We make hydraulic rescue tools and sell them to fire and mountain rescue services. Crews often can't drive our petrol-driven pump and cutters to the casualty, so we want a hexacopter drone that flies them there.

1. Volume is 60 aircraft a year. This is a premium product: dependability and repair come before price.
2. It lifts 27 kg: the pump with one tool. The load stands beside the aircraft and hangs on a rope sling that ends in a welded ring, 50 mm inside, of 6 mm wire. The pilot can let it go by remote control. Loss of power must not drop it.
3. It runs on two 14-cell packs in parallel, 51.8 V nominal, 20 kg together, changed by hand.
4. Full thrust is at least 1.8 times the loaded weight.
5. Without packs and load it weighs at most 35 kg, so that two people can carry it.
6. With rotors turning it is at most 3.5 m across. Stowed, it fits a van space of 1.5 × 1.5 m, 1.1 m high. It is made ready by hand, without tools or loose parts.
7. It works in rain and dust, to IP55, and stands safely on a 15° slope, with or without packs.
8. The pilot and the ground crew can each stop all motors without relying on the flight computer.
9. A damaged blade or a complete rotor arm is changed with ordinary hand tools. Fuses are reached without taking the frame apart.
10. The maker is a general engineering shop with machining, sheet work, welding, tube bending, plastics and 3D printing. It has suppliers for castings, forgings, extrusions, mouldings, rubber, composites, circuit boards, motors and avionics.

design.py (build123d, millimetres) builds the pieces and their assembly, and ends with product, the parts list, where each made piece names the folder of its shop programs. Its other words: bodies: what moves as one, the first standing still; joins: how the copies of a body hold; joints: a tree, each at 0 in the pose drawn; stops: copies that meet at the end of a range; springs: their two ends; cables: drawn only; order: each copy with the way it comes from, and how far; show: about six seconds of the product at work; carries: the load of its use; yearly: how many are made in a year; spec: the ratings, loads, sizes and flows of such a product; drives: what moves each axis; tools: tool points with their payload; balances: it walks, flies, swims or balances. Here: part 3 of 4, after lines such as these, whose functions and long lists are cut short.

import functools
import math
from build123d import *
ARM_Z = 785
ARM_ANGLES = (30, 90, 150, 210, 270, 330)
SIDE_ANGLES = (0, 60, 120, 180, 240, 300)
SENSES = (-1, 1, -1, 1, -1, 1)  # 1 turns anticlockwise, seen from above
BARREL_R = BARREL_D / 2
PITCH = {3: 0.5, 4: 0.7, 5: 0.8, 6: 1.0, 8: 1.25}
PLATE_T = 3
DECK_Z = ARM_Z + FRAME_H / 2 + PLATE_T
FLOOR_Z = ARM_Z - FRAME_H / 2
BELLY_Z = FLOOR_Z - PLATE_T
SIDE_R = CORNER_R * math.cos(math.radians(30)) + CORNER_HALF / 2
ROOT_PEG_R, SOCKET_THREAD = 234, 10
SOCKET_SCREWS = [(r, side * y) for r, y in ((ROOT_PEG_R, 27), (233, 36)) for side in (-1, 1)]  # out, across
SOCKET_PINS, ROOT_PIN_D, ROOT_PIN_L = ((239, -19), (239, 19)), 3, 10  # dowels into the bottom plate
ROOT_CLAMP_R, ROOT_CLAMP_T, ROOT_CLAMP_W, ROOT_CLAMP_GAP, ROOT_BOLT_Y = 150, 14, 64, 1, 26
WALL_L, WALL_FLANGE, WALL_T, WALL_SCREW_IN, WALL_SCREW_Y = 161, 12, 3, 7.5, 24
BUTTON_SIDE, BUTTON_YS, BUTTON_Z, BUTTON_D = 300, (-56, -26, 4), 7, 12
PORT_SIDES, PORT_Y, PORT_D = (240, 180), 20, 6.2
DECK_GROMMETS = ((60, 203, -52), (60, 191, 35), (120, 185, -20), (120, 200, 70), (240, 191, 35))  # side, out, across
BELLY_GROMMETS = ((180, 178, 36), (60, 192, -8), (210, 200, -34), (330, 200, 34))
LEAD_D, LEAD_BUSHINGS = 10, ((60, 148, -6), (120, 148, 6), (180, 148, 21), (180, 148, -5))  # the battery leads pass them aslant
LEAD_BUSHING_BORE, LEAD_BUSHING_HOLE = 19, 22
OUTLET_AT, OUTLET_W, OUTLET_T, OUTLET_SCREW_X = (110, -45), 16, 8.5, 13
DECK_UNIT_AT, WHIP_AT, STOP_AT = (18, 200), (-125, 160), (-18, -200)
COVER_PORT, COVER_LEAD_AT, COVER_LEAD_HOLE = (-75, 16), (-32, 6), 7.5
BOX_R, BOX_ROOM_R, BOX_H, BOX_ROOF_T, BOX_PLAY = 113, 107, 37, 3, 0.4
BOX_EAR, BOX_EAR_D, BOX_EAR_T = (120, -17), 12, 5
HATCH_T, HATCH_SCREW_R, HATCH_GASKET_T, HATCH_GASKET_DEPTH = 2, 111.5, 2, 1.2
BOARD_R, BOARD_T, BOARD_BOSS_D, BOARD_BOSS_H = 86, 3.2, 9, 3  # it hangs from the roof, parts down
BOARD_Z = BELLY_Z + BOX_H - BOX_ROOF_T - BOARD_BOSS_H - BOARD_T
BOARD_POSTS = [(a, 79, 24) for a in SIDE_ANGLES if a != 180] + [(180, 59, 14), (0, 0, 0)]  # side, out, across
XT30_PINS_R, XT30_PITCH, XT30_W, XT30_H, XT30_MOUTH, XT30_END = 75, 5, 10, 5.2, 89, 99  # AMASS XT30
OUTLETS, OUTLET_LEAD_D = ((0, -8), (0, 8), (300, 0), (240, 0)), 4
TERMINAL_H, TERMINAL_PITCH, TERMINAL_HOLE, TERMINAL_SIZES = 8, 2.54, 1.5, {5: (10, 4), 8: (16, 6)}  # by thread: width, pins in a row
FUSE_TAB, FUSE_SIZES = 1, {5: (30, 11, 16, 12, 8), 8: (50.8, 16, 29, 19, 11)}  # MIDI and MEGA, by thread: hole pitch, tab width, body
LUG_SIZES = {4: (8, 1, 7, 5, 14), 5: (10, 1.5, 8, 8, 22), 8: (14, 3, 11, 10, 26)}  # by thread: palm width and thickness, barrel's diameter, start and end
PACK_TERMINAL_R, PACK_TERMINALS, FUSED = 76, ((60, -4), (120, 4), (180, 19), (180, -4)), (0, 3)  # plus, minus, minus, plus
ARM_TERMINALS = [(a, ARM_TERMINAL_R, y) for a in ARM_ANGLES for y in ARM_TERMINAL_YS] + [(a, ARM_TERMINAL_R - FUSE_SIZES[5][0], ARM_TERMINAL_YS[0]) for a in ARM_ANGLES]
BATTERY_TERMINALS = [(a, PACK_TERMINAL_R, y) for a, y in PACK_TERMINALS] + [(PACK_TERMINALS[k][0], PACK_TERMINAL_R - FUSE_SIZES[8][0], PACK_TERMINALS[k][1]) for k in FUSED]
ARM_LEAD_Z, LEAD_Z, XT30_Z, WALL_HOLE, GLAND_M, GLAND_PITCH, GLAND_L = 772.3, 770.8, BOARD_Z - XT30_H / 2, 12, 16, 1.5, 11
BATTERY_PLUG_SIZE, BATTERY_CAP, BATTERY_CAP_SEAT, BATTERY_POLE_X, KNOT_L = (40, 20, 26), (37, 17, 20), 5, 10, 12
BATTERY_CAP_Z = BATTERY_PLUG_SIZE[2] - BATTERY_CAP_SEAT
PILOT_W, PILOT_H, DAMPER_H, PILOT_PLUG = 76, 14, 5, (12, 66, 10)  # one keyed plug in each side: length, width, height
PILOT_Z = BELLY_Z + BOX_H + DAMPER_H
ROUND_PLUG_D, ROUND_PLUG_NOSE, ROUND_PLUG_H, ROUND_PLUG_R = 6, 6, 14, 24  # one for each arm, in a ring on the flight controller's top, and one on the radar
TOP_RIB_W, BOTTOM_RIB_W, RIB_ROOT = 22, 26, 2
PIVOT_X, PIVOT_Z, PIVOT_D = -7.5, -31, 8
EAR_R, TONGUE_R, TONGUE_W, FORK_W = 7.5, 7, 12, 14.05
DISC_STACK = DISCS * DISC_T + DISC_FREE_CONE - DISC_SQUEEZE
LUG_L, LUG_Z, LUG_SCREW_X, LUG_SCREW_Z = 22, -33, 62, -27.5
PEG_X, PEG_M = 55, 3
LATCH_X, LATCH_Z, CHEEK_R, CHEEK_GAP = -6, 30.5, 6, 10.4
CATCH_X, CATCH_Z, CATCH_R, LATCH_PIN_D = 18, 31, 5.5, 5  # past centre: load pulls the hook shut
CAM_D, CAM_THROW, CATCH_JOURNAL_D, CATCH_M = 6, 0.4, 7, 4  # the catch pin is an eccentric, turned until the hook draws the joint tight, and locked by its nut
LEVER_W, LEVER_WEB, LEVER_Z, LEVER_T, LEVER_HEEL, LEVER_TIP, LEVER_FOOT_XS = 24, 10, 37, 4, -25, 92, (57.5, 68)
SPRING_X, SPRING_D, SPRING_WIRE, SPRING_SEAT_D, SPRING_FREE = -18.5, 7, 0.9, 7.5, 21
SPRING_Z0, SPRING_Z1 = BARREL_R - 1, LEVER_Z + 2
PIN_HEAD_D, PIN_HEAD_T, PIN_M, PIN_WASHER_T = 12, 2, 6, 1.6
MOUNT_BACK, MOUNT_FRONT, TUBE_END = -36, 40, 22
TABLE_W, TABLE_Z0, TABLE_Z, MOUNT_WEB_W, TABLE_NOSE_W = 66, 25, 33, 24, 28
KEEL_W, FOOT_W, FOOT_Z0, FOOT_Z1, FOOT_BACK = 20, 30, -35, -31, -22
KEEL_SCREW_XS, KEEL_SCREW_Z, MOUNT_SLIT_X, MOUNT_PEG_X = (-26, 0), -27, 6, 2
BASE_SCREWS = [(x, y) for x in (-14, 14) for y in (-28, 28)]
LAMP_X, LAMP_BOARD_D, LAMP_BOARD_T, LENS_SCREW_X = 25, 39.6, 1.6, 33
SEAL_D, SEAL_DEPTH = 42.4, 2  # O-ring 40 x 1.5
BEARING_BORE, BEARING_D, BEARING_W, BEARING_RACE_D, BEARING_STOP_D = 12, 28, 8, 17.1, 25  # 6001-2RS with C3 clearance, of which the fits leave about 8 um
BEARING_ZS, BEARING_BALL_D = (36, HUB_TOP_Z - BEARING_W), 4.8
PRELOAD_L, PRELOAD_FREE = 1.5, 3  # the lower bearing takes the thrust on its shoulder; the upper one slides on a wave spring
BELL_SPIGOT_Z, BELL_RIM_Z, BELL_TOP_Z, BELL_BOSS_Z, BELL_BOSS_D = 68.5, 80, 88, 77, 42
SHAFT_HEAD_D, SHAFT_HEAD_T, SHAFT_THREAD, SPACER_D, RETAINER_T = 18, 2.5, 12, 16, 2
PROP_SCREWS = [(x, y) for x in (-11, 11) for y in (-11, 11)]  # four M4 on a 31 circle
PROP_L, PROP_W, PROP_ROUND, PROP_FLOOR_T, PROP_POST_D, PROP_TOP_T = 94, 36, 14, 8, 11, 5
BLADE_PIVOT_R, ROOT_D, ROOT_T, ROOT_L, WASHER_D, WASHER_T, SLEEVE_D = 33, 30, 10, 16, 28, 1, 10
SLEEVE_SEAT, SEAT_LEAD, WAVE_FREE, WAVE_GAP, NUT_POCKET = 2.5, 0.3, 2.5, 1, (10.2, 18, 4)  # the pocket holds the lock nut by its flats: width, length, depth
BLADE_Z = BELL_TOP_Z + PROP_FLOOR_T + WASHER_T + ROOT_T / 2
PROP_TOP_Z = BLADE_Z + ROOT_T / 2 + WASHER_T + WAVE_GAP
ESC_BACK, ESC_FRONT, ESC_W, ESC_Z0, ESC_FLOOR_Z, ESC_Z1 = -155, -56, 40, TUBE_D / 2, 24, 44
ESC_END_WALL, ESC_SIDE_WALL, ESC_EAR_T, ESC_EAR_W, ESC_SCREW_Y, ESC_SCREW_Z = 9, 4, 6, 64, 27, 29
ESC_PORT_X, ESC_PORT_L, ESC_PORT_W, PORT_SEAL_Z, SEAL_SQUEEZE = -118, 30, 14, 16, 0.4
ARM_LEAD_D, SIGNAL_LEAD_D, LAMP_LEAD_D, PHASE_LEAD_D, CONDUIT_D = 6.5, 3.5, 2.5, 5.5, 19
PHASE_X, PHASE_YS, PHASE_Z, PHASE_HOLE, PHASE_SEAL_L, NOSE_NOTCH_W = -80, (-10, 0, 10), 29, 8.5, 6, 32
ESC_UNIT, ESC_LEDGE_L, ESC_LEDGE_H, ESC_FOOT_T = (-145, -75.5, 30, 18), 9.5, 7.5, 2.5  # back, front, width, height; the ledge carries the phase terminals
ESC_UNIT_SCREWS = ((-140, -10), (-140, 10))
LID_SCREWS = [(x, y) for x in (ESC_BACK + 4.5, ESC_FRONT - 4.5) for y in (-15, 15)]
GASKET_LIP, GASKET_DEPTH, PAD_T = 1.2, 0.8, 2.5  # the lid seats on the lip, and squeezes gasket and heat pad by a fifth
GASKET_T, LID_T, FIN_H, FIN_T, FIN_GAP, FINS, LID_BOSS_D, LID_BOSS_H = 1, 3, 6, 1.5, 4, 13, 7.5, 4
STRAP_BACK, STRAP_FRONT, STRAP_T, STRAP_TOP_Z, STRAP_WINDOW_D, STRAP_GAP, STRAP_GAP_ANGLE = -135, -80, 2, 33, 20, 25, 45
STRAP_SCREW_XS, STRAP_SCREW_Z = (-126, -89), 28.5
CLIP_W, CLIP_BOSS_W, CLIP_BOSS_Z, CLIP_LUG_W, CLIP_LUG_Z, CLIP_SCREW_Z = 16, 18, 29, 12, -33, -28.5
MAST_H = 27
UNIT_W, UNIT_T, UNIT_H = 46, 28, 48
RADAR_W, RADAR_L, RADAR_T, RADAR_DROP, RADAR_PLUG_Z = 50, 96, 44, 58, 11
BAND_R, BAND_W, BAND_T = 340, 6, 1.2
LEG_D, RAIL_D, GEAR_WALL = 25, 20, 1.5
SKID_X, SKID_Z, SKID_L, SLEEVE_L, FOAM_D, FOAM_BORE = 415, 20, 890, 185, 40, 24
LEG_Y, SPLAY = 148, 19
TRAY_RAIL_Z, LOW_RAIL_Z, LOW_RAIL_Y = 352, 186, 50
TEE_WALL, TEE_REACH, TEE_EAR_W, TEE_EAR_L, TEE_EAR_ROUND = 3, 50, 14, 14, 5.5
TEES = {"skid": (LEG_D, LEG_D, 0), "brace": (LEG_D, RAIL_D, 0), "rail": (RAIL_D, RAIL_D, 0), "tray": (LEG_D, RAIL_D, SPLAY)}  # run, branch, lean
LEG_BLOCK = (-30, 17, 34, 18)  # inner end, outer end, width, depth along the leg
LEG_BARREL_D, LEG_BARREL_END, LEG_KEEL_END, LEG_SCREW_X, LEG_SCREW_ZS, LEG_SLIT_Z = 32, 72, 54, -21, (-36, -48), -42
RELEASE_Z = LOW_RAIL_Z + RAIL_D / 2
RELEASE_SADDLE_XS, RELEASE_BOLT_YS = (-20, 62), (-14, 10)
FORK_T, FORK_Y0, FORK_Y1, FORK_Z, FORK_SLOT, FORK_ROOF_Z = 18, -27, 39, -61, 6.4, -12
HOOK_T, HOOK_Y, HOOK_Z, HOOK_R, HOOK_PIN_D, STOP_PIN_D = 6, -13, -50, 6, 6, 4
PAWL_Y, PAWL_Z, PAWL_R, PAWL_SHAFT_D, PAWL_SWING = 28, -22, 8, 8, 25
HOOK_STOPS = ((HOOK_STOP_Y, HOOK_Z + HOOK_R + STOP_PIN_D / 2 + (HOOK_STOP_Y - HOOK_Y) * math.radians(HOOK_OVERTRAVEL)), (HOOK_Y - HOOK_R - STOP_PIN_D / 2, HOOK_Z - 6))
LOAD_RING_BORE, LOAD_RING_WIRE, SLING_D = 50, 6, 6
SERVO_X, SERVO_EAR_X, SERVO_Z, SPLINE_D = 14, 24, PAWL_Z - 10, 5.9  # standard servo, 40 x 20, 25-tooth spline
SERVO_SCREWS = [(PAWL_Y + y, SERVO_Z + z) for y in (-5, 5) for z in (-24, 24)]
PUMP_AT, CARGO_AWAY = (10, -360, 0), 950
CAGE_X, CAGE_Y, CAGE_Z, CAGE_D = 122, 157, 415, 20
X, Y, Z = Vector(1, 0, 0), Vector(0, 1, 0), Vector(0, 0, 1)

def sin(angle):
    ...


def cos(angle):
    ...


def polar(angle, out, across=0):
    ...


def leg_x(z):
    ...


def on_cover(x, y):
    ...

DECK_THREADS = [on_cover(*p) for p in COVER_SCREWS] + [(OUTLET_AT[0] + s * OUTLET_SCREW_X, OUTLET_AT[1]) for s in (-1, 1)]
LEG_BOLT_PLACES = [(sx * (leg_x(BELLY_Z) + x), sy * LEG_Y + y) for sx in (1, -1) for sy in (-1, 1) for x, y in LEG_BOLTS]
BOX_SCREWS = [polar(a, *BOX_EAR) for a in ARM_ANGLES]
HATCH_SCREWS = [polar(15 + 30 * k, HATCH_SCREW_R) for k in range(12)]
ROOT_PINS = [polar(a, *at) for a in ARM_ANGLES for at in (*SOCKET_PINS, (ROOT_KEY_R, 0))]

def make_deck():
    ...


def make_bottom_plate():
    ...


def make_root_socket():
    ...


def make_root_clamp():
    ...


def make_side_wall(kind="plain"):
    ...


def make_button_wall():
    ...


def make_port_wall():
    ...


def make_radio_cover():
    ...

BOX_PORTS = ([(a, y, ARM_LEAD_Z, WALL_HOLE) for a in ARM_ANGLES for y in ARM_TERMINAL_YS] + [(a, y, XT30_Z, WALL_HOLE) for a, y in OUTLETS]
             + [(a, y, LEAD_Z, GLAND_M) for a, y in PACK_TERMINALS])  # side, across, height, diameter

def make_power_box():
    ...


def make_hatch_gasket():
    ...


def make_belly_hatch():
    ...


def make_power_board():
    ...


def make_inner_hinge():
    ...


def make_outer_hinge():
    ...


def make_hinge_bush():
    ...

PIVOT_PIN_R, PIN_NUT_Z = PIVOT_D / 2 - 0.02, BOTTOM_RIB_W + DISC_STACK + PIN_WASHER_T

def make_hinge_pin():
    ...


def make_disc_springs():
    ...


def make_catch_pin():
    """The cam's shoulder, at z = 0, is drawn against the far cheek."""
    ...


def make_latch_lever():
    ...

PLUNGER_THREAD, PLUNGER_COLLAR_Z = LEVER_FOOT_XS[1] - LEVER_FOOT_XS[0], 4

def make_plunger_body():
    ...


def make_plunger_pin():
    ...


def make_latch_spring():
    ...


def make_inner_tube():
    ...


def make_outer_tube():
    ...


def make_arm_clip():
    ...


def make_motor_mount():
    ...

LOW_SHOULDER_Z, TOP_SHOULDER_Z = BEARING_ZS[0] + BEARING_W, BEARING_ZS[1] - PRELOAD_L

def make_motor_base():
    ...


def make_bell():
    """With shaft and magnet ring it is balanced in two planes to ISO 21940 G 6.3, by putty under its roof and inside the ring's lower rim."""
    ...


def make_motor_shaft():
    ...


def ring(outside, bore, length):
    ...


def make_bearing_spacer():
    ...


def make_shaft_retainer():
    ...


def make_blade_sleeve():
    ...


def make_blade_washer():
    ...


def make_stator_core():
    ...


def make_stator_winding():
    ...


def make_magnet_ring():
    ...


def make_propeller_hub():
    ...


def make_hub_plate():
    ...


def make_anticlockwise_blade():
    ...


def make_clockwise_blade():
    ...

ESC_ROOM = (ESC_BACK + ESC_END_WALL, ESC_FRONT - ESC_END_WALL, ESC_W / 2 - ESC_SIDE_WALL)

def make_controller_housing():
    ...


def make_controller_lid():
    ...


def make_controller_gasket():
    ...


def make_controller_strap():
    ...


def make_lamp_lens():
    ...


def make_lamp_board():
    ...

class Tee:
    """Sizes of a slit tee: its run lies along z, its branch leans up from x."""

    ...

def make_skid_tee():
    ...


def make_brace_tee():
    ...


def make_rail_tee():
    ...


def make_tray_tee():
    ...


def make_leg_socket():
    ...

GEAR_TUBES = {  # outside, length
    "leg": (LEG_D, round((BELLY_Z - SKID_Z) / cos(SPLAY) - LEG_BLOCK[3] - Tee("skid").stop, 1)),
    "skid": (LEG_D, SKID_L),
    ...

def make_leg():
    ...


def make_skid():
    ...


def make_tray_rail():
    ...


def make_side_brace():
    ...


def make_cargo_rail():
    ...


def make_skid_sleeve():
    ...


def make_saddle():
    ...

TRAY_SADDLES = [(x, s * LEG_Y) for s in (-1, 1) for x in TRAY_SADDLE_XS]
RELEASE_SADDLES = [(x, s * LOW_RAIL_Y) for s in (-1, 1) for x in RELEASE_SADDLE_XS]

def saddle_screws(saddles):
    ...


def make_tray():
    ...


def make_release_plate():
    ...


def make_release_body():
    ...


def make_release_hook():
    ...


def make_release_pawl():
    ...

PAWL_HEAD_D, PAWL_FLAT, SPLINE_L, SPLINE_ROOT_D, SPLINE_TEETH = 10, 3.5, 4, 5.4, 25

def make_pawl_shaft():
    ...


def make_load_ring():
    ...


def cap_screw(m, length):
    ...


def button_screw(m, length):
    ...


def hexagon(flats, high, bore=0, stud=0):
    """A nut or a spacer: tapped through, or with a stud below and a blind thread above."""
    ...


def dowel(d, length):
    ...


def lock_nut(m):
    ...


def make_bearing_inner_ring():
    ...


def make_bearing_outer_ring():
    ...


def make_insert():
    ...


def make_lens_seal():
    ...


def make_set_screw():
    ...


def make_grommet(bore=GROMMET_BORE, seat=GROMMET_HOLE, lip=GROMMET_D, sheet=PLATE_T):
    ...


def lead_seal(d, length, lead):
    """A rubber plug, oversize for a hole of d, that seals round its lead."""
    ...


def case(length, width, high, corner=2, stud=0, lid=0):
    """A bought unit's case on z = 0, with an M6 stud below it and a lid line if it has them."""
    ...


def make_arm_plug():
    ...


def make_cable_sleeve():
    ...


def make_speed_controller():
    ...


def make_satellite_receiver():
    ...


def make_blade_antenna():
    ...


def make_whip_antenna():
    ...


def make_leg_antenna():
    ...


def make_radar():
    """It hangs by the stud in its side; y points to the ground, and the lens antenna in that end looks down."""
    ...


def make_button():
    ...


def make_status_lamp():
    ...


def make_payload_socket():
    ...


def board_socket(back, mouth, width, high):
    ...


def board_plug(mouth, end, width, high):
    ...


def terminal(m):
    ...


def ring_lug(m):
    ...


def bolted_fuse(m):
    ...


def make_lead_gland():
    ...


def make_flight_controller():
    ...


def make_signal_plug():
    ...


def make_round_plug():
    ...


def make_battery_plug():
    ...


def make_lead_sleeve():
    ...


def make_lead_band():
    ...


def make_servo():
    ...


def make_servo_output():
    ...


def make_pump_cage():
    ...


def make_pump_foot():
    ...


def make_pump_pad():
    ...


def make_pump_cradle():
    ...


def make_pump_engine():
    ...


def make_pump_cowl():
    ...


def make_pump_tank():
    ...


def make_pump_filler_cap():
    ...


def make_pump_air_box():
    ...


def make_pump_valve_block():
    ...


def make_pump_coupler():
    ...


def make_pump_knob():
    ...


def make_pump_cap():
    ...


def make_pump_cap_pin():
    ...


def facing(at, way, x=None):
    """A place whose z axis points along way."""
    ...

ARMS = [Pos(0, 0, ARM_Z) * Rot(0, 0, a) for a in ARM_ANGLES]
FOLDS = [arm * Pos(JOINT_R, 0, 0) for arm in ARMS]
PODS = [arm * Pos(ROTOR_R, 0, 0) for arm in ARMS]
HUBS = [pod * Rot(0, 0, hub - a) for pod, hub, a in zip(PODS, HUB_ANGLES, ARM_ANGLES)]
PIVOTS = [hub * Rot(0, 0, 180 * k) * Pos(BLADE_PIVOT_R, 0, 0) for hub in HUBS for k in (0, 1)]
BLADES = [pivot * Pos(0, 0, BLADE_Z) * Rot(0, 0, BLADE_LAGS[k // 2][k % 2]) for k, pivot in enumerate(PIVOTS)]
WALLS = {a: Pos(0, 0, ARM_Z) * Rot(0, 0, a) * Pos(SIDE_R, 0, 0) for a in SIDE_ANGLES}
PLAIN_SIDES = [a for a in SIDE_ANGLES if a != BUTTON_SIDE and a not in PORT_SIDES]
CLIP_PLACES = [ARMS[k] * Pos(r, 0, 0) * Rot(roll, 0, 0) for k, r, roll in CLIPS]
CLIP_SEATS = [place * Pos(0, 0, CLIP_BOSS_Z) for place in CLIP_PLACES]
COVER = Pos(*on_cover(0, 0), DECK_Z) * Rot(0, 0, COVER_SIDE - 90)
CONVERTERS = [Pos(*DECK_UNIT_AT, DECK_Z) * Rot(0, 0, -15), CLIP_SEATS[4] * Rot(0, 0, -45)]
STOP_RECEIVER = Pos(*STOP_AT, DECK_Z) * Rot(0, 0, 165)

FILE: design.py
ROUND_PLUGS = [Pos(*polar(a, ROUND_PLUG_R), PILOT_Z + PILOT_H) for a in ARM_ANGLES] + [CLIP_SEATS[5] * facing((0, RADAR_DROP - RADAR_L, RADAR_PLUG_Z), -Y)]
SIDES = [Rot(0, 0, 0), Rot(0, 0, 180)]
LEG_ENDS = [(side, y * sign) for side, sign in zip(SIDES, (1, -1)) for y in (-LEG_Y, LEG_Y)]  # right front, right rear, left front, left rear
LEG_UP, LEG_OUT = Vector(-sin(SPLAY), 0, cos(SPLAY)), Vector(cos(SPLAY), 0, sin(SPLAY))
LEG_TOPS = [side * facing((leg_x(BELLY_Z), y, BELLY_Z), LEG_UP, LEG_OUT) for side, y in LEG_ENDS]
TEE_PLACES = {
    "skid": [side * facing((SKID_X, y, SKID_Z), Y, LEG_UP) for side, y in LEG_ENDS],
    "brace": [side * facing((leg_x(LOW_RAIL_Z), y, LOW_RAIL_Z), LEG_UP * math.copysign(1, y), Y * -math.copysign(1, y)) for side, y in LEG_ENDS],
    "rail": [side * facing((leg_x(LOW_RAIL_Z), math.copysign(LOW_RAIL_Y, y), LOW_RAIL_Z), -Y, -X) for side, y in LEG_ENDS],
    "tray": [side * facing((leg_x(TRAY_RAIL_Z), y, TRAY_RAIL_Z), LEG_UP, -LEG_OUT) for side, y in LEG_ENDS],
}
TRAY_Z = TRAY_RAIL_Z + RAIL_D / 2
RELEASE = Pos(0, 0, RELEASE_Z)
PUMP = Pos(*PUMP_AT)
PUMP_PORTS = [PUMP * facing((x, -160, 226), -Y, X) for x in (-66, -13, 40)]
PUMP_CAPS = [port * Pos(0, 0, z) for port, z in zip(PUMP_PORTS, (54, 38, 54))]
BATTERY_PLUGS = [Pos(-124, 0, 492), Pos(-36, 8, 453) * Rot(0, 0, -55)]
DATA_PLUG, TAIL_PLUG = Pos(-172, -18, 502), Pos(-268, -PORT_Y, ARM_Z + 3) * Rot(0, -90, 0)
KNOT = Pos(-32, 8, 670)
LOAD_RING_Z = HOOK_Z + HOOK_R - math.sqrt(LOAD_RING_BORE ** 2 - HOOK_T ** 2) / 2
SLING_EYE = PUMP * Pos(0, 0, CAGE_Z)


def under_board(angle, out, across, below=0):
    return facing((*polar(angle, out, across), BOARD_Z - below), -Z, (*polar(angle, 1), 0))


ARM_LUGS = [under_board(*at, TERMINAL_H + FUSE_TAB * (k % 2 == 0)) for k, at in enumerate(ARM_TERMINALS[:12])]
BATTERY_LUGS = [under_board(*at, TERMINAL_H + FUSE_TAB * (k in FUSED)) for k, at in enumerate(BATTERY_TERMINALS[:4])]
OUTLET_PLACES = [under_board(a, 0, y) for a, y in OUTLETS]
PORT_PLACES = [facing((*polar(a, BOX_R, y), z), (*polar(a, 1), 0), (*polar(a, 0, 1), 0)) for a, y, z, _ in BOX_PORTS]
PHASE_TOP_Z = ESC_FLOOR_Z + ESC_LEDGE_H + LUG_SIZES[4][1]

if __name__ == "__main__":
    root_socket, root_clamp, side_wall, port_wall, grommet = make_root_socket(), make_root_clamp(), make_side_wall(), make_port_wall(), make_grommet()
    inner_tube, outer_tube, inner_hinge, outer_hinge = make_inner_tube(), make_outer_tube(), make_inner_hinge(), make_outer_hinge()
    hinge_bush, hinge_pin, disc_springs, latch_lever, latch_spring = make_hinge_bush(), make_hinge_pin(), make_disc_springs(), make_latch_lever(), make_latch_spring()
    catch_pin, plunger_body, plunger_pin, small_nut, large_nut, pin_washer = make_catch_pin(), make_plunger_body(), make_plunger_pin(), lock_nut(CATCH_M), lock_nut(6), ring(12, 6.4, PIN_WASHER_T)
    wave_washer, preload_spring, root_pin, insert = ring(24, 10.5, WAVE_GAP), ring(BEARING_D - 0.4, BEARING_STOP_D - 2, PRELOAD_L), dowel(ROOT_PIN_D, ROOT_PIN_L), make_insert()
    motor_mount, motor_base, bell, motor_shaft = make_motor_mount(), make_motor_base(), make_bell(), make_motor_shaft()
    stator_core, stator_winding, magnet_ring = make_stator_core(), make_stator_winding(), make_magnet_ring()
    bearing_spacer, shaft_retainer, blade_sleeve, blade_washer = make_bearing_spacer(), make_shaft_retainer(), make_blade_sleeve(), make_blade_washer()
    inner_ring, outer_ring = make_bearing_inner_ring(), make_bearing_outer_ring()
    propeller_hub, hub_plate, anticlockwise_blade, clockwise_blade = make_propeller_hub(), make_hub_plate(), make_anticlockwise_blade(), make_clockwise_blade()
    housing, lid, gasket, strap = make_controller_housing(), make_controller_lid(), make_controller_gasket(), make_controller_strap()
    controller, arm_plug, phase_lug = make_speed_controller(), make_arm_plug(), ring_lug(4)
    heat_pad = case(50, 28, PAD_T)
    cable_sleeve, phase_sleeve = make_cable_sleeve(), lead_seal(PHASE_HOLE, PHASE_SEAL_L, PHASE_LEAD_D)
    lead_bushing, lead_gland = make_grommet(LEAD_BUSHING_BORE, LEAD_BUSHING_HOLE, LEAD_BUSHING_HOLE + 3), make_lead_gland()
    arm_lead_seal, outlet_seal = (lead_seal(WALL_HOLE, BOX_R - BOX_ROOM_R, d) for d in (ARM_LEAD_D, OUTLET_LEAD_D))
    lens, lens_seal, lamp_board, arm_clip = make_lamp_lens(), make_lens_seal(), make_lamp_board(), make_arm_clip()
    skid_tee, brace_tee, rail_tee, tray_tee, leg_socket, saddle = make_skid_tee(), make_brace_tee(), make_rail_tee(), make_tray_tee(), make_leg_socket(), make_saddle()
    leg, skid, tray_rail, side_brace, cargo_rail, skid_sleeve = make_leg(), make_skid(), make_tray_rail(), make_side_brace(), make_cargo_rail(), make_skid_sleeve()
    latch_pin, stop_pin, stud_nut, button, button_nut = dowel(LATCH_PIN_D, TOP_RIB_W), dowel(STOP_PIN_D, FORK_T), hexagon(10, 3, 6), make_button(), hexagon(14, 2.5, BUTTON_D)
    damper, signal_plug, round_plug = case(12, 12, DAMPER_H), make_signal_plug(), make_round_plug()
    arm_terminal, arm_lug, arm_fuse = terminal(5), ring_lug(5), bolted_fuse(5)
    small_socket, small_plug = board_socket(XT30_PINS_R - 2, XT30_MOUTH, XT30_W, XT30_H), board_plug(XT30_MOUTH, XT30_END, XT30_W, XT30_H)
    battery_terminal, cable_lug, main_fuse, blade_antenna = terminal(8), ring_lug(8), bolted_fuse(8), make_blade_antenna()
    battery_plug, battery_plug_cap = make_battery_plug(), case(*BATTERY_CAP, 4)
    converter = case(UNIT_W, UNIT_T, UNIT_H, 3, 8, 6)
    pump_foot, pump_pad, pump_coupler, pump_cap, pump_cap_pin = make_pump_foot(), make_pump_pad(), make_pump_coupler(), make_pump_cap(), make_pump_cap_pin()
    esc_x = sum(ESC_UNIT[:2]) / 2

    assembly = Compound(children=[
        Pos(0, 0, BELLY_Z) * make_bottom_plate(),  # Bottom plate-1
        Pos(0, 0, DECK_Z - PLATE_T) * make_deck(),  # Deck-1
        *[arm * root_socket for arm in ARMS],  # Root socket
        *[arm * Pos(ROOT_CLAMP_R, 0, 0) * Rot(roll, 0, 0) * root_clamp for arm in ARMS for roll in (180, 0)],  # Root clamp
        *[Pos(*at, BELLY_Z) * root_pin for at in ROOT_PINS],  # Root dowel
        *[WALLS[a] * side_wall for a in PLAIN_SIDES],  # Side wall
        *[WALLS[a] * port_wall for a in PORT_SIDES],  # Port wall
        WALLS[BUTTON_SIDE] * make_button_wall(),  # Button wall-1
        *[facing((*polar(a, *at), z), up * Z) * button_screw(4, 10) for z, up in ((BELLY_Z, -1), (DECK_Z, 1)) for a in ARM_ANGLES for at in SOCKET_SCREWS],  # Socket screw
        *[Pos(*polar(a, ROOT_PEG_R), DECK_Z) * button_screw(4, 10) for a in ARM_ANGLES],  # Root peg screw
        *[facing((*polar(a, SIDE_R - WALL_SCREW_IN, s * WALL_SCREW_Y), z), up * Z) * button_screw(3, 6) for z, up in ((BELLY_Z, -1), (DECK_Z, 1)) for a in SIDE_ANGLES for s in (-1, 1)],  # Wall screw
        *[facing((*polar(a, ROOT_CLAMP_R, up * ROOT_BOLT_Y), z), up * Z) * button_screw(4, 40) for z, up in ((BELLY_Z, -1), (DECK_Z, 1)) for a in ARM_ANGLES],  # Root bolt
        *[facing((*polar(a, ROOT_CLAMP_R, -up * ROOT_BOLT_Y), z), up * Z) * button_screw(4, 10) for z, up in ((BELLY_Z, -1), (DECK_Z, 1)) for a in ARM_ANGLES],  # Root clamp screw
        *[Pos(*polar(*g), BELLY_Z) * lead_bushing for g in LEAD_BUSHINGS],  # Lead bushing
        *[Pos(*polar(*g), BELLY_Z) * grommet for g in BELLY_GROMMETS],  # Grommet
        *[Pos(*at, DECK_Z - PLATE_T) * grommet for at in [polar(*g) for g in DECK_GROMMETS] + [on_cover(*COVER_PORT)]],  # Grommet
        Pos(0, 0, BELLY_Z) * make_power_box(),  # Power box-1
        *[Pos(*at, FLOOR_Z + BOX_EAR_T) * button_screw(3, 8) for at in BOX_SCREWS],  # Box screw
        *[facing((*at, BELLY_Z + HATCH_GASKET_DEPTH), -Z) * insert for at in HATCH_SCREWS],  # Hatch insert
        *[under_board(*post, -BOARD_T) * insert for post in BOARD_POSTS],  # Post insert
        Pos(0, 0, BELLY_Z) * make_hatch_gasket(),  # Hatch gasket-1
        Pos(0, 0, BELLY_Z - HATCH_T) * make_belly_hatch(),  # Belly hatch-1
        *[facing((*at, BELLY_Z - HATCH_T), -Z) * button_screw(3, 8) for at in HATCH_SCREWS],  # Hatch screw
        *[place * Pos(0, 0, BOX_ROOM_R - BOX_R) * arm_lead_seal for place in PORT_PLACES[:12]],  # Arm lead seal
        *[place * Pos(0, 0, BOX_ROOM_R - BOX_R) * outlet_seal for place in PORT_PLACES[12:16]],  # Outlet seal
        *[place * lead_gland for place in PORT_PLACES[16:]],  # Lead gland
        *[under_board(*post) * button_screw(3, 6) for post in BOARD_POSTS],  # Post screw
        Pos(0, 0, BOARD_Z) * make_power_board(),  # Power board-1
        *[under_board(*at) * arm_terminal for at in ARM_TERMINALS],  # Arm terminal
        *[under_board(*at, TERMINAL_H) * arm_fuse for at in ARM_TERMINALS[:12:2]],  # Arm fuse
        *[place * arm_lug for place in ARM_LUGS],  # Arm lug
        *[place * Pos(0, 0, LUG_SIZES[5][1]) * button_screw(5, 8) for place in ARM_LUGS],  # Terminal screw
        *[under_board(*at, TERMINAL_H + FUSE_TAB) * button_screw(5, 8) for at in ARM_TERMINALS[12:]],  # Terminal screw
        *[place * small_socket for place in OUTLET_PLACES],  # Small socket
        *[place * small_plug for place in OUTLET_PLACES],  # Small plug
        *[under_board(*at) * battery_terminal for at in BATTERY_TERMINALS],  # Battery terminal
        *[under_board(*BATTERY_TERMINALS[k], TERMINAL_H) * main_fuse for k in FUSED],  # Main fuse
        *[place * cable_lug for place in BATTERY_LUGS],  # Cable lug
        *[place * Pos(0, 0, LUG_SIZES[8][1]) * button_screw(8, 10) for place in BATTERY_LUGS],  # Battery lug screw
        *[under_board(*at, TERMINAL_H + FUSE_TAB) * button_screw(8, 8) for at in BATTERY_TERMINALS[4:]],  # Main fuse screw
        *[Pos(*polar(a, PILOT_W / 2 - 8), PILOT_Z - DAMPER_H) * damper for a in (0, 90, 180, 270)],  # Gel damper
        Pos(0, 0, PILOT_Z) * make_flight_controller(),  # Flight controller-1
        *[Rot(0, 0, 90 * k) * Pos(PILOT_W / 2, 0, PILOT_Z + PILOT_H / 2) * signal_plug for k in range(4)],  # Signal plug
        *[place * round_plug for place in ROUND_PLUGS],  # Round plug
        *[WALLS[BUTTON_SIDE] * facing((0, y, BUTTON_Z), X) * button for y in BUTTON_YS],  # Push button
        *[WALLS[BUTTON_SIDE] * facing((-WALL_T, y, BUTTON_Z), -X) * button_nut for y in BUTTON_YS],  # Button nut
        WALLS[PORT_SIDES[0]] * facing((0, PORT_Y, 0), X) * make_status_lamp(),  # Status lamp-1
        WALLS[PORT_SIDES[0]] * facing((-WALL_T, PORT_Y, 0), -X) * hexagon(8, 2, 6),  # Lamp nut-1
        WALLS[PORT_SIDES[1]] * facing((0, PORT_Y, 0), -X) * make_grommet(4, PORT_D, PORT_D + 1, WALL_T),  # Port grommet-1
        COVER * Pos(10, 6, 0) * case(80, 22, 46),  # Data radio-1
        COVER * make_radio_cover(),  # Radio cover-1
        Pos(*OUTLET_AT, DECK_Z) * make_payload_socket(),  # Payload socket-1
        *[Pos(*at, DECK_Z + 3) * button_screw(3, 6) for at in DECK_THREADS],  # Deck screw
        *[place * converter for place in CONVERTERS],  # Converter
        Pos(*WHIP_AT, DECK_Z) * make_whip_antenna(),  # Whip antenna-1
        *[facing((*at, DECK_Z - PLATE_T), -Z) * stud_nut for at in (DECK_UNIT_AT, WHIP_AT, STOP_AT)],  # Stud nut
        *[place * arm_clip for place in CLIP_PLACES],  # Arm clip
        *[place * facing((0, CLIP_LUG_W / 2, CLIP_SCREW_Z), Y) * cap_screw(3, 12) for place in CLIP_PLACES],  # Clip screw
        *[seat * blade_antenna for seat in CLIP_SEATS[:2]],  # Blade antenna
        CLIP_SEATS[2] * hexagon(10, MAST_H, 6, 8),  # Receiver mast-1
        CLIP_SEATS[2] * Pos(0, 0, MAST_H) * make_satellite_receiver(),  # Satellite receiver-1
        CLIP_SEATS[3] * Rot(0, 0, 75) * case(UNIT_W, UNIT_T, 34, 3, 8, 6),  # Radio receiver-1
        STOP_RECEIVER * case(UNIT_W, UNIT_T, 34, 3, 8, 6),  # Stop receiver-1
        CLIP_SEATS[5] * make_radar(),  # Radar altimeter-1
        LEG_TOPS[3] * Pos(0, 0, -LEG_BARREL_END - 12) * make_leg_antenna(),  # Leg antenna-1
        *[place * battery_plug for place in BATTERY_PLUGS],  # Battery plug
        *[place * Pos(0, 0, BATTERY_CAP_Z) * battery_plug_cap for place in BATTERY_PLUGS],  # Battery plug cap
        KNOT * make_lead_sleeve(),  # Lead sleeve-1
        ARMS[3] * Pos(BAND_R, 0, 0) * make_lead_band(),  # Lead band-1
        DATA_PLUG * case(15, 8, 28),  # Battery data plug-1
        TAIL_PLUG * case(9, 16, 26),  # Payload plug-1
        *[arm * inner_tube for arm in ARMS],  # Inner tube
        *[arm * outer_tube for arm in ARMS],  # Outer tube
        *[fold * inner_hinge for fold in FOLDS],  # Inner hinge
        *[fold * outer_hinge for fold in FOLDS],  # Outer hinge
        *[fold * facing((way * LUG_SCREW_X, BOTTOM_RIB_W / 2, LUG_SCREW_Z), Y) * cap_screw(5, 25) for fold in FOLDS for way in (-1, 1)],  # Hinge clamp screw
        *[fold * facing((way * PEG_X, s * BARREL_R, 0), s * Y) * button_screw(PEG_M, 5) for fold in FOLDS for way in (-1, 1) for s in (-1, 1)],  # Hinge peg screw

        *[fold * facing((PIVOT_X, s * TONGUE_W / 2, PIVOT_Z), -s * Y) * hinge_bush for fold in FOLDS for s in (-1, 1)],  # Hinge bush
        *[fold * facing((PIVOT_X, -BOTTOM_RIB_W / 2, PIVOT_Z), Y) * hinge_pin for fold in FOLDS],  # Hinge pin
        *[fold * facing((PIVOT_X, BOTTOM_RIB_W / 2, PIVOT_Z), Y) * disc_springs for fold in FOLDS],  # Disc springs
        *[fold * facing((PIVOT_X, BOTTOM_RIB_W / 2 + DISC_STACK, PIVOT_Z), Y) * pin_washer for fold in FOLDS],  # Pin washer
        *[fold * facing((PIVOT_X, PIN_NUT_Z - BOTTOM_RIB_W / 2, PIVOT_Z), Y, X) * large_nut for fold in FOLDS],  # Pin nut
        *[fold * latch_lever for fold in FOLDS],  # Latch lever
        *[fold * facing((LATCH_X, -TOP_RIB_W / 2, LATCH_Z), Y) * latch_pin for fold in FOLDS],  # Latch pin
        *[fold * facing((CATCH_X, -CHEEK_GAP / 2, CATCH_Z), Y, Z) * catch_pin for fold in FOLDS],  # Catch pin
        *[fold * facing((CATCH_X, -TOP_RIB_W / 2, CATCH_Z), -Y, X) * small_nut for fold in FOLDS],  # Catch nut
        *[fold * facing((LEVER_FOOT_XS[0], 0, LATCH_Z), X, Y) * plunger_body for fold in FOLDS],  # Plunger body
        *[fold * facing((LEVER_FOOT_XS[0], 0, LATCH_Z), X, Y) * plunger_pin for fold in FOLDS],  # Plunger pin
        *[fold * Pos(SPRING_X, 0, SPRING_Z0) * latch_spring for fold in FOLDS],  # Latch spring
        *[pod * motor_mount for pod in PODS],  # Motor mount
        *[pod * facing((x, KEEL_W / 2, KEEL_SCREW_Z), Y) * cap_screw(4, 20) for pod in PODS for x in KEEL_SCREW_XS],  # Mount clamp screw
        *[pod * facing((MOUNT_PEG_X, s * BARREL_R, 0), s * Y) * button_screw(PEG_M, 5) for pod in PODS for s in (-1, 1)],  # Mount peg screw
        *[pod * motor_base for pod in PODS],  # Motor base
        *[pod * facing((x, y, TABLE_Z0), -Z) * cap_screw(4, 14) for pod in PODS for x, y in BASE_SCREWS],  # Base screw
        *[pod * stator_core for pod in PODS],  # Stator core
        *[pod * stator_winding for pod in PODS],  # Stator winding
        *[pod * Pos(0, 0, z) * outer_ring for pod in PODS for z in BEARING_ZS],  # Bearing outer ring
        *[pod * Pos(0, 0, z) * inner_ring for pod in PODS for z in BEARING_ZS],  # Bearing inner ring
        *[pod * Pos(0, 0, BEARING_ZS[0] + BEARING_W) * bearing_spacer for pod in PODS],  # Bearing spacer
        *[pod * Pos(0, 0, TOP_SHOULDER_Z) * preload_spring for pod in PODS],  # Preload spring
        *[hub * motor_shaft for hub in HUBS],  # Motor shaft
        *[hub * bell for hub in HUBS],  # Bell
        *[hub * magnet_ring for hub in HUBS],  # Magnet ring
        *[hub * Pos(0, 0, BEARING_ZS[0] - RETAINER_T) * shaft_retainer for hub in HUBS],  # Shaft retainer
        *[hub * facing((0, 0, BEARING_ZS[0] - RETAINER_T), -Z) * button_screw(5, 12) for hub in HUBS],  # Retainer screw
        *[hub * propeller_hub for hub in HUBS],  # Propeller hub
        *[hub * Pos(0, 0, PROP_TOP_Z) * hub_plate for hub in HUBS],  # Hub plate
        *[hub * Pos(x, y, PROP_TOP_Z + PROP_TOP_T) * button_screw(4, 35) for hub in HUBS for x, y in PROP_SCREWS],  # Hub screw
        *[pivot * Pos(0, 0, PROP_TOP_Z + PROP_TOP_T) * button_screw(6, 30) for pivot in PIVOTS],  # Blade screw
        *[pivot * facing((0, 0, BELL_TOP_Z + NUT_POCKET[2]), -Z, X) * large_nut for pivot in PIVOTS],  # Blade nut
        *[pivot * Pos(0, 0, PROP_TOP_Z - WAVE_GAP) * wave_washer for pivot in PIVOTS],  # Blade wave washer
        *[pivot * Pos(0, 0, BELL_TOP_Z + PROP_FLOOR_T - SLEEVE_SEAT) * blade_sleeve for pivot in PIVOTS],  # Blade sleeve
        *[pivot * Pos(0, 0, z) * blade_washer for pivot in PIVOTS for z in (BELL_TOP_Z + PROP_FLOOR_T, BLADE_Z + ROOT_T / 2)],  # Blade washer
        *[place * clockwise_blade for k, place in enumerate(BLADES) if SENSES[k // 2] < 0],  # Clockwise blade
        *[place * anticlockwise_blade for k, place in enumerate(BLADES) if SENSES[k // 2] > 0],  # Anticlockwise blade
        *[pod * housing for pod in PODS],  # Controller housing
        *[pod * facing((MOUNT_BACK - ESC_EAR_T, s * ESC_SCREW_Y, ESC_SCREW_Z), -X) * cap_screw(3, 12) for pod in PODS for s in (-1, 1)],  # Housing screw
        *[pod * Pos(ESC_PORT_X, 0, PORT_SEAL_Z) * cable_sleeve for pod in PODS],  # Cable sleeve
        *[pod * facing((ESC_ROOM[1], y, PHASE_Z), X, Y) * phase_sleeve for pod in PODS for y in PHASE_YS],  # Phase sleeve
        *[pod * Pos(0, 0, ESC_FLOOR_Z) * controller for pod in PODS],  # Speed controller
        *[pod * Pos(x, y, ESC_FLOOR_Z + ESC_FOOT_T) * button_screw(3, 6) for pod in PODS for x, y in ESC_UNIT_SCREWS],  # Controller screw
        *[pod * Pos(ESC_PORT_X, 0, ESC_FLOOR_Z) * arm_plug for pod in PODS],  # Arm plug
        *[pod * facing((PHASE_X, y, PHASE_TOP_Z), -Z, X) * phase_lug for pod in PODS for y in PHASE_YS],  # Phase lug
        *[pod * Pos(PHASE_X, y, PHASE_TOP_Z) * button_screw(4, 6) for pod in PODS for y in PHASE_YS],  # Phase screw
        *[pod * Pos(esc_x, 0, ESC_FLOOR_Z + ESC_UNIT[3]) * heat_pad for pod in PODS],  # Heat pad
        *[pod * Pos(0, 0, ESC_Z1 - GASKET_DEPTH) * gasket for pod in PODS],  # Controller gasket
        *[pod * Pos(0, 0, ESC_Z1) * lid for pod in PODS],  # Controller lid
        *[pod * Pos(x, y, ESC_Z1 + LID_T + LID_BOSS_H) * cap_screw(3, 14) for pod in PODS for x, y in LID_SCREWS],  # Lid screw
        *[pod * strap for pod in PODS],  # Controller strap
        *[pod * facing((x, s * (ESC_W / 2 + STRAP_T), STRAP_SCREW_Z), s * Y) * button_screw(3, 6) for pod in PODS for s in (-1, 1) for x in STRAP_SCREW_XS],  # Strap screw
        *[pod * facing((LAMP_X, 0, 0), X, Y) * lamp_board for pod in PODS],  # Lamp board
        *[pod * facing((MOUNT_FRONT - SEAL_DEPTH / 2, 0, 0), X) * lens_seal for pod in PODS],  # Lens seal
        *[pod * facing((MOUNT_FRONT, 0, 0), X, Y) * lens for pod in PODS],  # Lamp lens
        *[pod * facing((LENS_SCREW_X, s * BARREL_R, 0), s * Y) * button_screw(3, 5) for pod in PODS for s in (-1, 1)],  # Lens screw
        *[top * leg_socket for top in LEG_TOPS],  # Leg socket
        *[Pos(*at, FLOOR_Z) * button_screw(5, 10) for at in LEG_BOLT_PLACES],  # Leg socket bolt
        *[top * facing((LEG_SCREW_X, TEE_EAR_W / 2 - 1, z), Y) * button_screw(4, 14) for top in LEG_TOPS for z in LEG_SCREW_ZS],  # Leg clamp screw
        *[top * Pos(0, 0, -LEG_BLOCK[3] - GEAR_TUBES["leg"][1] / 2) * leg for top in LEG_TOPS],  # Leg
        *[side * facing((SKID_X, 0, SKID_Z), Y) * skid for side in SIDES],  # Skid
        *[side * facing((SKID_X, s * SKID_L / 2, SKID_Z), -s * Y) * skid_sleeve for side in SIDES for s in (-1, 1)],  # Skid sleeve
        *[facing((0, y, TRAY_RAIL_Z), X) * tray_rail for y in (-LEG_Y, LEG_Y)],  # Tray rail
        *[side * facing((leg_x(LOW_RAIL_Z), 0, LOW_RAIL_Z), Y) * side_brace for side in SIDES],  # Side brace
        *[facing((0, y, LOW_RAIL_Z), X) * cargo_rail for y in (-LOW_RAIL_Y, LOW_RAIL_Y)],  # Cargo rail
        *[place * skid_tee for place in TEE_PLACES["skid"]],  # Skid tee
        *[place * brace_tee for place in TEE_PLACES["brace"]],  # Brace tee
        *[place * rail_tee for place in TEE_PLACES["rail"]],  # Rail tee
        *[place * tray_tee for place in TEE_PLACES["tray"]],  # Tray tee
        *[place * facing(at + Y * TEE_EAR_W / 2, Y) * cap_screw(4, 14) for kind in TEES for place in TEE_PLACES[kind] for at in Tee(kind).screws],  # Tee screw
        Pos(0, 0, TRAY_Z) * make_tray(),  # Tray-1
        *[Pos(*at, z) * saddle for places, z in ((TRAY_SADDLES, TRAY_RAIL_Z), (RELEASE_SADDLES, LOW_RAIL_Z)) for at in places],  # Saddle
        *[Pos(*at, z) * button_screw(4, 14) for places, z in ((TRAY_SADDLES, TRAY_Z + PLATE_T), (RELEASE_SADDLES, RELEASE_Z + PROP_TOP_T)) for at in saddle_screws(places)],  # Saddle screw
        RELEASE * make_release_plate(),  # Release plate-1
        RELEASE * make_release_body(),  # Release body-1
        *[RELEASE * Pos(0, y, PROP_TOP_T) * button_screw(5, 16) for y in RELEASE_BOLT_YS],  # Release bolt
        RELEASE * make_release_hook(),  # Release hook-1
        RELEASE * facing((-FORK_T / 2, HOOK_Y, HOOK_Z), X) * dowel(HOOK_PIN_D, FORK_T),  # Hook pin-1
        *[RELEASE * facing((-FORK_T / 2, *at), X) * stop_pin for at in HOOK_STOPS],  # Stop pin
        RELEASE * make_release_pawl(),  # Release pawl-1
        RELEASE * facing((0, PAWL_Y, PAWL_Z), X, Y) * make_pawl_shaft(),  # Pawl shaft-1
        RELEASE * facing((0, PAWL_Y + PAWL_FLAT + 6, PAWL_Z), Y) * make_set_screw(),  # Pawl set screw-1
        RELEASE * make_servo(),  # Release servo-1
        RELEASE * facing((SERVO_X - SPLINE_L, PAWL_Y, PAWL_Z), X, Y) * make_servo_output(),  # Servo output-1
        RELEASE * facing((-FORK_T / 2, PAWL_Y, PAWL_Z), -X) * button_screw(3, 25),  # Spline screw-1
        *[RELEASE * facing((SERVO_EAR_X + 2.5, *at), X) * cap_screw(3, 10) for at in SERVO_SCREWS],  # Servo screw
        RELEASE * facing((0, 0, LOAD_RING_Z), Y) * make_load_ring(),  # Load ring-1
        SLING_EYE * facing((-12, 0, 0), X) * ring(CAGE_D + 3, CAGE_D - 1.6, 24),  # Sling eye-1
        PUMP * make_pump_cage(),  # Pump cage-1
        *[PUMP * Pos(sx * CAGE_X, sy * CAGE_Y, 0) * Rot(0, 0, math.degrees(math.atan2(-sy, -sx))) * pump_foot for sx in (-1, 1) for sy in (-1, 1)],  # Pump foot
        *[PUMP * Pos(sx * CAGE_X, sy * CAGE_Y, 0) * pump_pad for sx in (-1, 1) for sy in (-1, 1)],  # Pump pad
        PUMP * make_pump_cradle(),  # Pump cradle-1
        PUMP * make_pump_engine(),  # Pump engine-1
        PUMP * make_pump_cowl(),  # Pump cowl-1
        PUMP * make_pump_tank(),  # Pump tank-1
        PUMP * Pos(2, -82, 368) * make_pump_filler_cap(),  # Pump filler cap-1
        PUMP * make_pump_air_box(),  # Pump air box-1
        PUMP * make_pump_valve_block(),  # Pump valve block-1
        PUMP * Pos(-15, -135, 246) * case(138, 46, 3),  # Pump valve plate-1
        *[port * pump_coupler for port in PUMP_PORTS[::2]],  # Pump coupler
        PUMP_PORTS[1] * make_pump_knob(),  # Pump knob-1
        *[place * pump_cap for place in PUMP_CAPS],  # Pump cap
        *[place * Pos(0, 0, 20) * pump_cap_pin for place in PUMP_CAPS[::2]],  # Pump cap pin
    ])


# ================================================================ product
BLACK, CARBON, GREY, STEEL = "#232427 anodised aluminium", "#2c2c2e plastic", "#56585e anodised aluminium", "stainless steel 304"
AL, HARD_AL = "aluminium 6061-T6", "aluminium 7075-T6"
MADE = {  # material, finish
    "Bottom plate": (HARD_AL, "#3c3b39 anodised aluminium"),
    "Deck": (HARD_AL, "#45443f anodised aluminium"),
    "Tray": (HARD_AL, "#77726c anodised aluminium"),
    "Root socket": (AL, "#3e4045 anodised aluminium"), "Root clamp": (AL, BLACK), "Side wall": (AL, GREY), "Port wall": (AL, GREY), "Button wall": (AL, GREY),
    "Radio cover": ("PA12", "#343436 plastic"), "Power board": ("FR4", "green"), "Lamp board": ("FR4", "white"), "Arm clip": (AL, BLACK),
    "Power box": ("PA6-GF30 V0", "#262422 plastic"), "Belly hatch": (AL, BLACK), "Hatch gasket": ("foam", "black rubber"),  # the foam is closed-cell EPDM
    "Inner hinge": (AL, BLACK), "Outer hinge": (AL, BLACK), "Hinge bush": ("phosphor bronze", "phosphor bronze"), "Hinge pin": ("stainless steel 420", STEEL),
    "Latch lever": (HARD_AL, BLACK), "Latch spring": (STEEL, STEEL), "Catch pin": ("stainless steel 420", STEEL),
    "Motor mount": (AL, BLACK), "Motor base": (AL, BLACK), "Bell": (AL, "#343538 anodised aluminium"), "Motor shaft": ("stainless steel 420", STEEL), "Bearing spacer": ("stainless steel 303", STEEL),
    "Shaft retainer": ("stainless steel 303", STEEL), "Propeller hub": (HARD_AL, BLACK), "Hub plate": (HARD_AL, BLACK), "Blade sleeve": ("stainless steel 420", STEEL), "Blade washer": ("acetal (POM)", "#303030 plastic"),
    "Controller housing": (AL, BLACK), "Controller lid": (AL, BLACK), "Controller gasket": ("rubber EPDM", "black rubber"), "Controller strap": ("aluminium 5052-H32", BLACK), "Lamp lens": ("PC", "clear"),
    "Leg socket": (AL, BLACK), "Leg": (AL, BLACK), "Skid": (AL, BLACK), "Skid sleeve": ("rubber EPDM", "#302f2e rubber"),
    "Tray rail": (AL, BLACK), "Side brace": (AL, BLACK), "Cargo rail": (AL, BLACK),
    "Skid tee": (AL, BLACK), "Brace tee": (AL, BLACK), "Rail tee": (AL, BLACK), "Tray tee": (AL, BLACK), "Saddle": (AL, BLACK),
    "Release plate": (HARD_AL, BLACK), "Release body": (AL, BLACK), "Release hook": (STEEL, STEEL), "Release pawl": ("phosphor bronze", "phosphor bronze"), "Pawl shaft": ("stainless steel 303", STEEL),
}
# Every screw in metal has a nylon locking patch, which also seals the tapped holes that run through into controller and lamp
DARK_SCREWS = {
    "Socket screw": "ISO7380 M4x10", "Root peg screw": "ISO7380 M4x10", "Wall screw": "ISO7380 M3x6", "Root bolt": "ISO7380 M4x40", "Root clamp screw": "ISO7380 M4x10", "Deck screw": "ISO7380 M3x6", "Clip screw": "ISO4762 M3x12",
    "Hinge clamp screw": "ISO4762 M5x25", "Mount clamp screw": "ISO4762 M4x20", "Base screw": "ISO4762 M4x14", "Hub screw": "ISO7380 M4x35", "Housing screw": "ISO4762 M3x12", "Lid screw": "ISO4762 M3x14",
    "Tee screw": "ISO4762 M4x14", "Saddle screw": "ISO7380 M4x14", "Box screw": "ISO7380 M3x8", "Hatch screw": "ISO7380 M3x8",
}
STANDARD = {
    "Post screw": "ISO7380 M3x6", "Terminal screw": "ISO7380 M5x8", "Stud nut": "ISO4035 M6", "Hinge peg screw": "ISO7380 M3x5",
    "Mount peg screw": "ISO7380 M3x5", "Pin washer": "ISO7089 M6", "Pin nut": "ISO7040 M6", "Latch pin": "ISO2338 5x22", "Catch nut": "ISO10511 M4",
    "Retainer screw": "ISO7380 M5x12", "Blade screw": "ISO7380 M6x30", "Strap screw": "ISO7380 M3x6", "Lens seal": "ORING 40x1.5", "Lens screw": "ISO7380 M3x5", "Leg socket bolt": "ISO7380 M5x10",
    "Leg clamp screw": "ISO7380 M4x14", "Release bolt": "ISO7380 M5x16", "Hook pin": "ISO2338 6x18", "Stop pin": "ISO2338 4x18", "Pawl set screw": "ISO4026 M3x6", "Servo screw": "ISO4762 M3x10",
    "Spline screw": "ISO7380 M3x25", "Blade nut": "ISO7040 M6", "Root dowel": "ISO2338 3x10", "Hatch insert": "INSERT M3x4", "Post insert": "INSERT M3x4",
    "Battery lug screw": "ISO7380 M8x10", "Main fuse screw": "ISO7380 M8x8", "Controller screw": "ISO7380 M3x6", "Phase screw": "ISO7380 M4x6",
}


def thread(d, z0, z1, male=False, pitch=None):
    return {"male": male, "d": d, "pitch": pitch or PITCH[d], "from": [0, 0, z0], "to": [0, 0, z1]}


def unit(name, finish, grams, *threads, **more):
    return {"bought": name, "finish": finish, "grams": grams, **({"threads": list(threads)} if threads else {}), **more}


STUD = thread(6, 0, -8, True)
MOTOR = "frameless outrunner motor 9624, 100 rpm/V, 36 slots, 42 poles, 52 V, 65 A lasting, 120 A peak"
SERVO = "waterproof servo 40 x 20, 12 V 2 A, 3 N m"
BLADE = "{} blade of a 36 inch folding propeller, carbon prepreg on a foam core with a solid root, 4200 rpm, sold in pairs matched to 0.1 g"
BEARING = "sealed deep-groove ball bearing 12 x 28 x 8 with C3 clearance"
PLUNGER = "index plunger M6 with a 3 pin, return spring of 5 to 12 N, and pull knob"
BATTERY_PLUG = "keyed anti-spark battery plug with 12 mm contacts, 250 A lasting, 400 A for a minute"
PUMP_NAME = "cargo: hydraulic power unit for rescue tools, 72 MPa"
UNITS = {
    "Inner tube": unit("roll-wrapped carbon fibre tube 40 x 37 x 355, ground and drilled", CARBON, 100, material="carbon fibre"),
    "Outer tube": unit("roll-wrapped carbon fibre tube 40 x 37 x 577, ground and drilled", CARBON, 162, material="carbon fibre"),
    **{f"{hand} blade": unit(BLADE.format(hand.lower()), CARBON, 90, material="carbon fibre") for hand in ("Clockwise", "Anticlockwise")},
    "Stator core": unit(MOTOR, "steel", 348), "Stator winding": unit(MOTOR, "copper", 215), "Magnet ring": unit(MOTOR, "#3c3d41 paint", 218),
    "Bearing outer ring": unit(BEARING, "steel", 13), "Bearing inner ring": unit(BEARING, "steel", 9),
    "Preload spring": unit(f"bearing preload wave spring 27.6 x 23, {PRELOAD_FREE} free, 60 N at {PRELOAD_L}", "steel", 0.6, material="spring steel"),
    "Blade wave washer": unit(f"stainless wave spring 24 x 10.5, {WAVE_FREE} free, 150 N at {WAVE_GAP}", STEEL, 1.2, material="spring steel"),
    "Disc springs": unit("four nested disc springs DIN 2093 A 16, stainless", STEEL, 4.2, material="spring steel"),
    "Plunger body": unit(PLUNGER, "blackened steel", 4, thread(6, 0, PLUNGER_THREAD, True)), "Plunger pin": unit(PLUNGER, STEEL, 5),
    "Speed controller": unit("potted brushless speed controller, 100 V, 120 A, with hard-wired enable input and 12 V lamp output", "black plastic", 95,
                             *[{**thread(4, 0, 0), "from": [PHASE_X, y, ESC_LEDGE_H], "to": [PHASE_X, y, 1]} for y in PHASE_YS]),
    "Arm plug": unit("keyed plug with two 120 A poles and six signal pins", "black plastic", 9),
    "Heat pad": unit("thermal gap pad 50 x 28 x 2.5", "#8fa0b8 rubber", 7, material="silicone"),
    "Cable sleeve": unit("sealing collar for a slot of 30 x 14 and a plug of 26 x 10", "black rubber", 1.5, material="rubber EPDM"),
    "Grommet": unit("rubber grommet 14 x 10 for 3 sheet", "black rubber", 1, material="rubber EPDM"),
    "Lead bushing": unit("rubber grommet 22 x 19 for 3 sheet", "black rubber", 1, material="rubber EPDM"),
    "Lead gland": unit("low clamping cable gland M16 x 1.5 for a 10 lead, IP68", "black plastic", 4, thread(GLAND_M, 0, -8, True, GLAND_PITCH), material="PA6"),
    "Arm lead seal": unit("slit sealing insert for a hole of 12 and a 6.5 lead", "black rubber", 0.7, material="rubber EPDM"),
    "Outlet seal": unit("sealing insert for a hole of 12 and a 4 lead", "black rubber", 0.8, material="rubber EPDM"),
    "Receiver mast": unit("aluminium spacer M6 x 27, male and female", BLACK, 6, STUD, thread(6, MAST_H, MAST_H - 9), material=AL),
    "Small socket": unit("AMASS XT30PW board socket", "#e8b810 plastic", 1.5), "Small plug": unit("AMASS XT30 cable plug", "#e8b810 plastic", 1.5),
    "Battery terminal": unit("soldered board terminal M8, 36 pins, 350 A lasting", "tin", 16, thread(8, TERMINAL_H, 0.4), material="brass C360"),
    "Arm terminal": unit("soldered board terminal M5, 16 pins, 180 A lasting", "tin", 6, thread(5, TERMINAL_H, 0.4), material="brass C360"),
    "Main fuse": unit("MEGA bolt-down fuse 225 A 70 V", "#5a3c78 plastic", 13), "Arm fuse": unit("MIDI bolt-down fuse 80 A 70 V", "white plastic", 4),
    "Cable lug": unit("narrow ring cable lug 25 mm2, M8", "tin", 12, material="copper"), "Arm lug": unit("ring cable lug 10 mm2, M5", "tin", 4, material="copper"),
    "Phase lug": unit("ring cable lug 6 mm2, M4", "tin", 1.5, material="copper"),
    "Signal plug": unit("sealed keyed signal plug, 30 pins and 2 coaxial contacts, IP67", "#d8d8d4 plastic", 9),
    "Round plug": unit("short sealed push-pull signal plug, 6 pins, IP67", "chrome", 6),
    "Gel damper": unit("self-adhesive gel damper 12 x 12 x 5", "#5a78c8 rubber", 1, material="silicone"),
    "Flight controller": unit("sealed flight controller with six signal sockets on top, two inertial units, barometer and telemetry radios, 12 V 8 W, IP65", "#3a3c40 paint", 120),
    "Push button": unit("metal push button 12 mm, IP67, 24 V 2 A", STEEL, 7, thread(BUTTON_D, 0, -18, True, 0.75)),
    "Button nut": unit("panel nut M12 x 0.75", STEEL, 1.5, thread(BUTTON_D, 0, 2.5, pitch=0.75)),
    "Status lamp": unit("panel indicator 6 mm, 12 V 20 mA, IP67", "chrome", 2, thread(6, 0, -12, True, 0.5)), "Lamp nut": unit("panel nut M6 x 0.5", STEEL, 0.5, thread(6, 0, 2, pitch=0.5)),
    "Port grommet": unit("rubber grommet 6.2 x 4 for 3 sheet", "black rubber", 0.2, material="rubber EPDM"),
    "Phase sleeve": unit("sealing insert for a hole of 8.5 and a 5.5 lead", "black rubber", 0.3, material="rubber EPDM"),
    "Data radio": unit("sealed data and video radio, 12 V 5 W", "aluminium", 110),
    "Payload socket": unit("sealed panel socket, 2 poles, 100 V 30 A", "#f4c818 plastic", 7),
    "Converter": unit("sealed step-down converter, 18 to 100 V in, 12 V 5 A out", "#dcdee0 paint", 85, STUD),
    "Radio receiver": unit("sealed radio control receiver, 12 V 1 W", "#c8cacc paint", 40, STUD),
    "Stop receiver": unit("sealed radio stop receiver with relay, 12 V 1 W, and its hand-held sender", "#b8322a paint", 40, STUD),
    "Satellite receiver": unit("satellite receiver with compass, 12 V 1 W", "#e6e8ea plastic", 65, STUD),
    "Radar altimeter": unit("radar altimeter with a signal socket, 12 V 2 W", "#7f87a6 plastic", 95, STUD),
    "Blade antenna": unit("blade antenna 2.4 GHz", "#2a2a2c plastic", 14, STUD), "Whip antenna": unit("stub antenna 2.4 GHz", "black plastic", 6, STUD),
    "Leg antenna": unit("rod antenna 900 MHz with clip for 25 tube", "black plastic", 9, material="PA6"),
    "Lead sleeve": unit("heat-shrink sleeve for two 10 leads", "black rubber", 1, material="rubber EPDM"), "Lead band": unit("cable tie 6 wide", "black plastic", 1, material="PA6"),
    "Load ring": unit("cargo: the sling's welded stainless load ring 6 x 50, 300 kg", STEEL, 39, prop=True), "Sling eye": unit("cargo: webbing choker of a rope sling, 300 kg", "#1c1c1e plastic", 4, material="fabric", prop=True),
    "Battery plug": unit(BATTERY_PLUG, "#2c2c2e plastic", 60), "Battery plug cap": unit(BATTERY_PLUG, "#8c8c8a plastic", 8), "Battery data plug": unit("battery data plug, 4 pins", "#e2c4b4 plastic", 4),
    "Payload plug": unit("AMASS XT60 cable plug", "#f0a818 plastic", 4),
    "Release servo": unit(SERVO, "black plastic", 66), "Servo output": unit(SERVO, "steel", 2, thread(3, 0, 8)),
    **{f"Pump {name}": unit(PUMP_NAME, finish, grams, prop=True) for name, finish, grams in (
        ("cage", "#1c1c1e paint", 1500), ("foot", "#ff9410 plastic", 40), ("pad", "black rubber", 2), ("cap pin", "chrome", 2), ("cradle", "#1c1c1e paint", 800), ("engine", "aluminium", 6400), ("cowl", "#202022 plastic", 1300), ("tank", "#f86a24 plastic", 1400),
        ("filler cap", "black plastic", 20), ("air box", "#c9d0cc plastic", 250), ("valve block", "#e2e2e2 paint", 2400), ("valve plate", "copper", 130), ("coupler", "#1238c0 paint", 280), ("knob", "#3440d0 paint", 120), ("cap", "#1a1a1c plastic", 20))},
}
COUNTS = {"Root clamp": 2, "Hinge clamp screw": 2, "Hinge peg screw": 4, "Hinge bush": 2, "Mount clamp screw": 2, "Mount peg screw": 2, "Base screw": 4, "Bearing outer ring": 2, "Bearing inner ring": 2,
          "Hub screw": 4, "Blade screw": 2, "Blade sleeve": 2, "Blade washer": 4, "Housing screw": 2, "Lid screw": 4, "Strap screw": 4, "Lens screw": 2,
          "Blade nut": 2, "Blade wave washer": 2, "Root dowel": 3, "Controller screw": 2, "Phase sleeve": 3, "Phase lug": 3, "Phase screw": 3}  # on each arm
SIX = range(6)


def copies(name, last, first=1):
    return [f"{name}-{n}" for n in range(first, last + 1)]


def of(k, *names):
    """The copies of these pieces on arm k."""
    return [c for name in names for n in [COUNTS.get(name, 1)] for c in copies(name, n * (k + 1), n * k + 1)]


def one(k, name, n=0):
    return of(k, name)[n]


def blade(k, n):
    return f"{'Anticlockwise' if SENSES[k] > 0 else 'Clockwise'} blade-{k // 2 * 2 + n + 1}"


def spot(place, x=0, y=0, z=0):
    return [round(v, 3) for v in (place * Pos(x, y, z)).position]


def aim(place, x=0, y=0, z=0):
    return [round(v, 5) for v in ((place * Pos(x, y, z)).position - place.position).normalized()]


# ---------------------------------------------------------------- bodies and joints
GROMMETS = copies("Grommet", len(BELLY_GROMMETS) + len(DECK_GROMMETS) + 1)
RADAR_COPIES = ["Arm clip-6", "Clip screw-6", "Radar altimeter-1", "Round plug-7"]
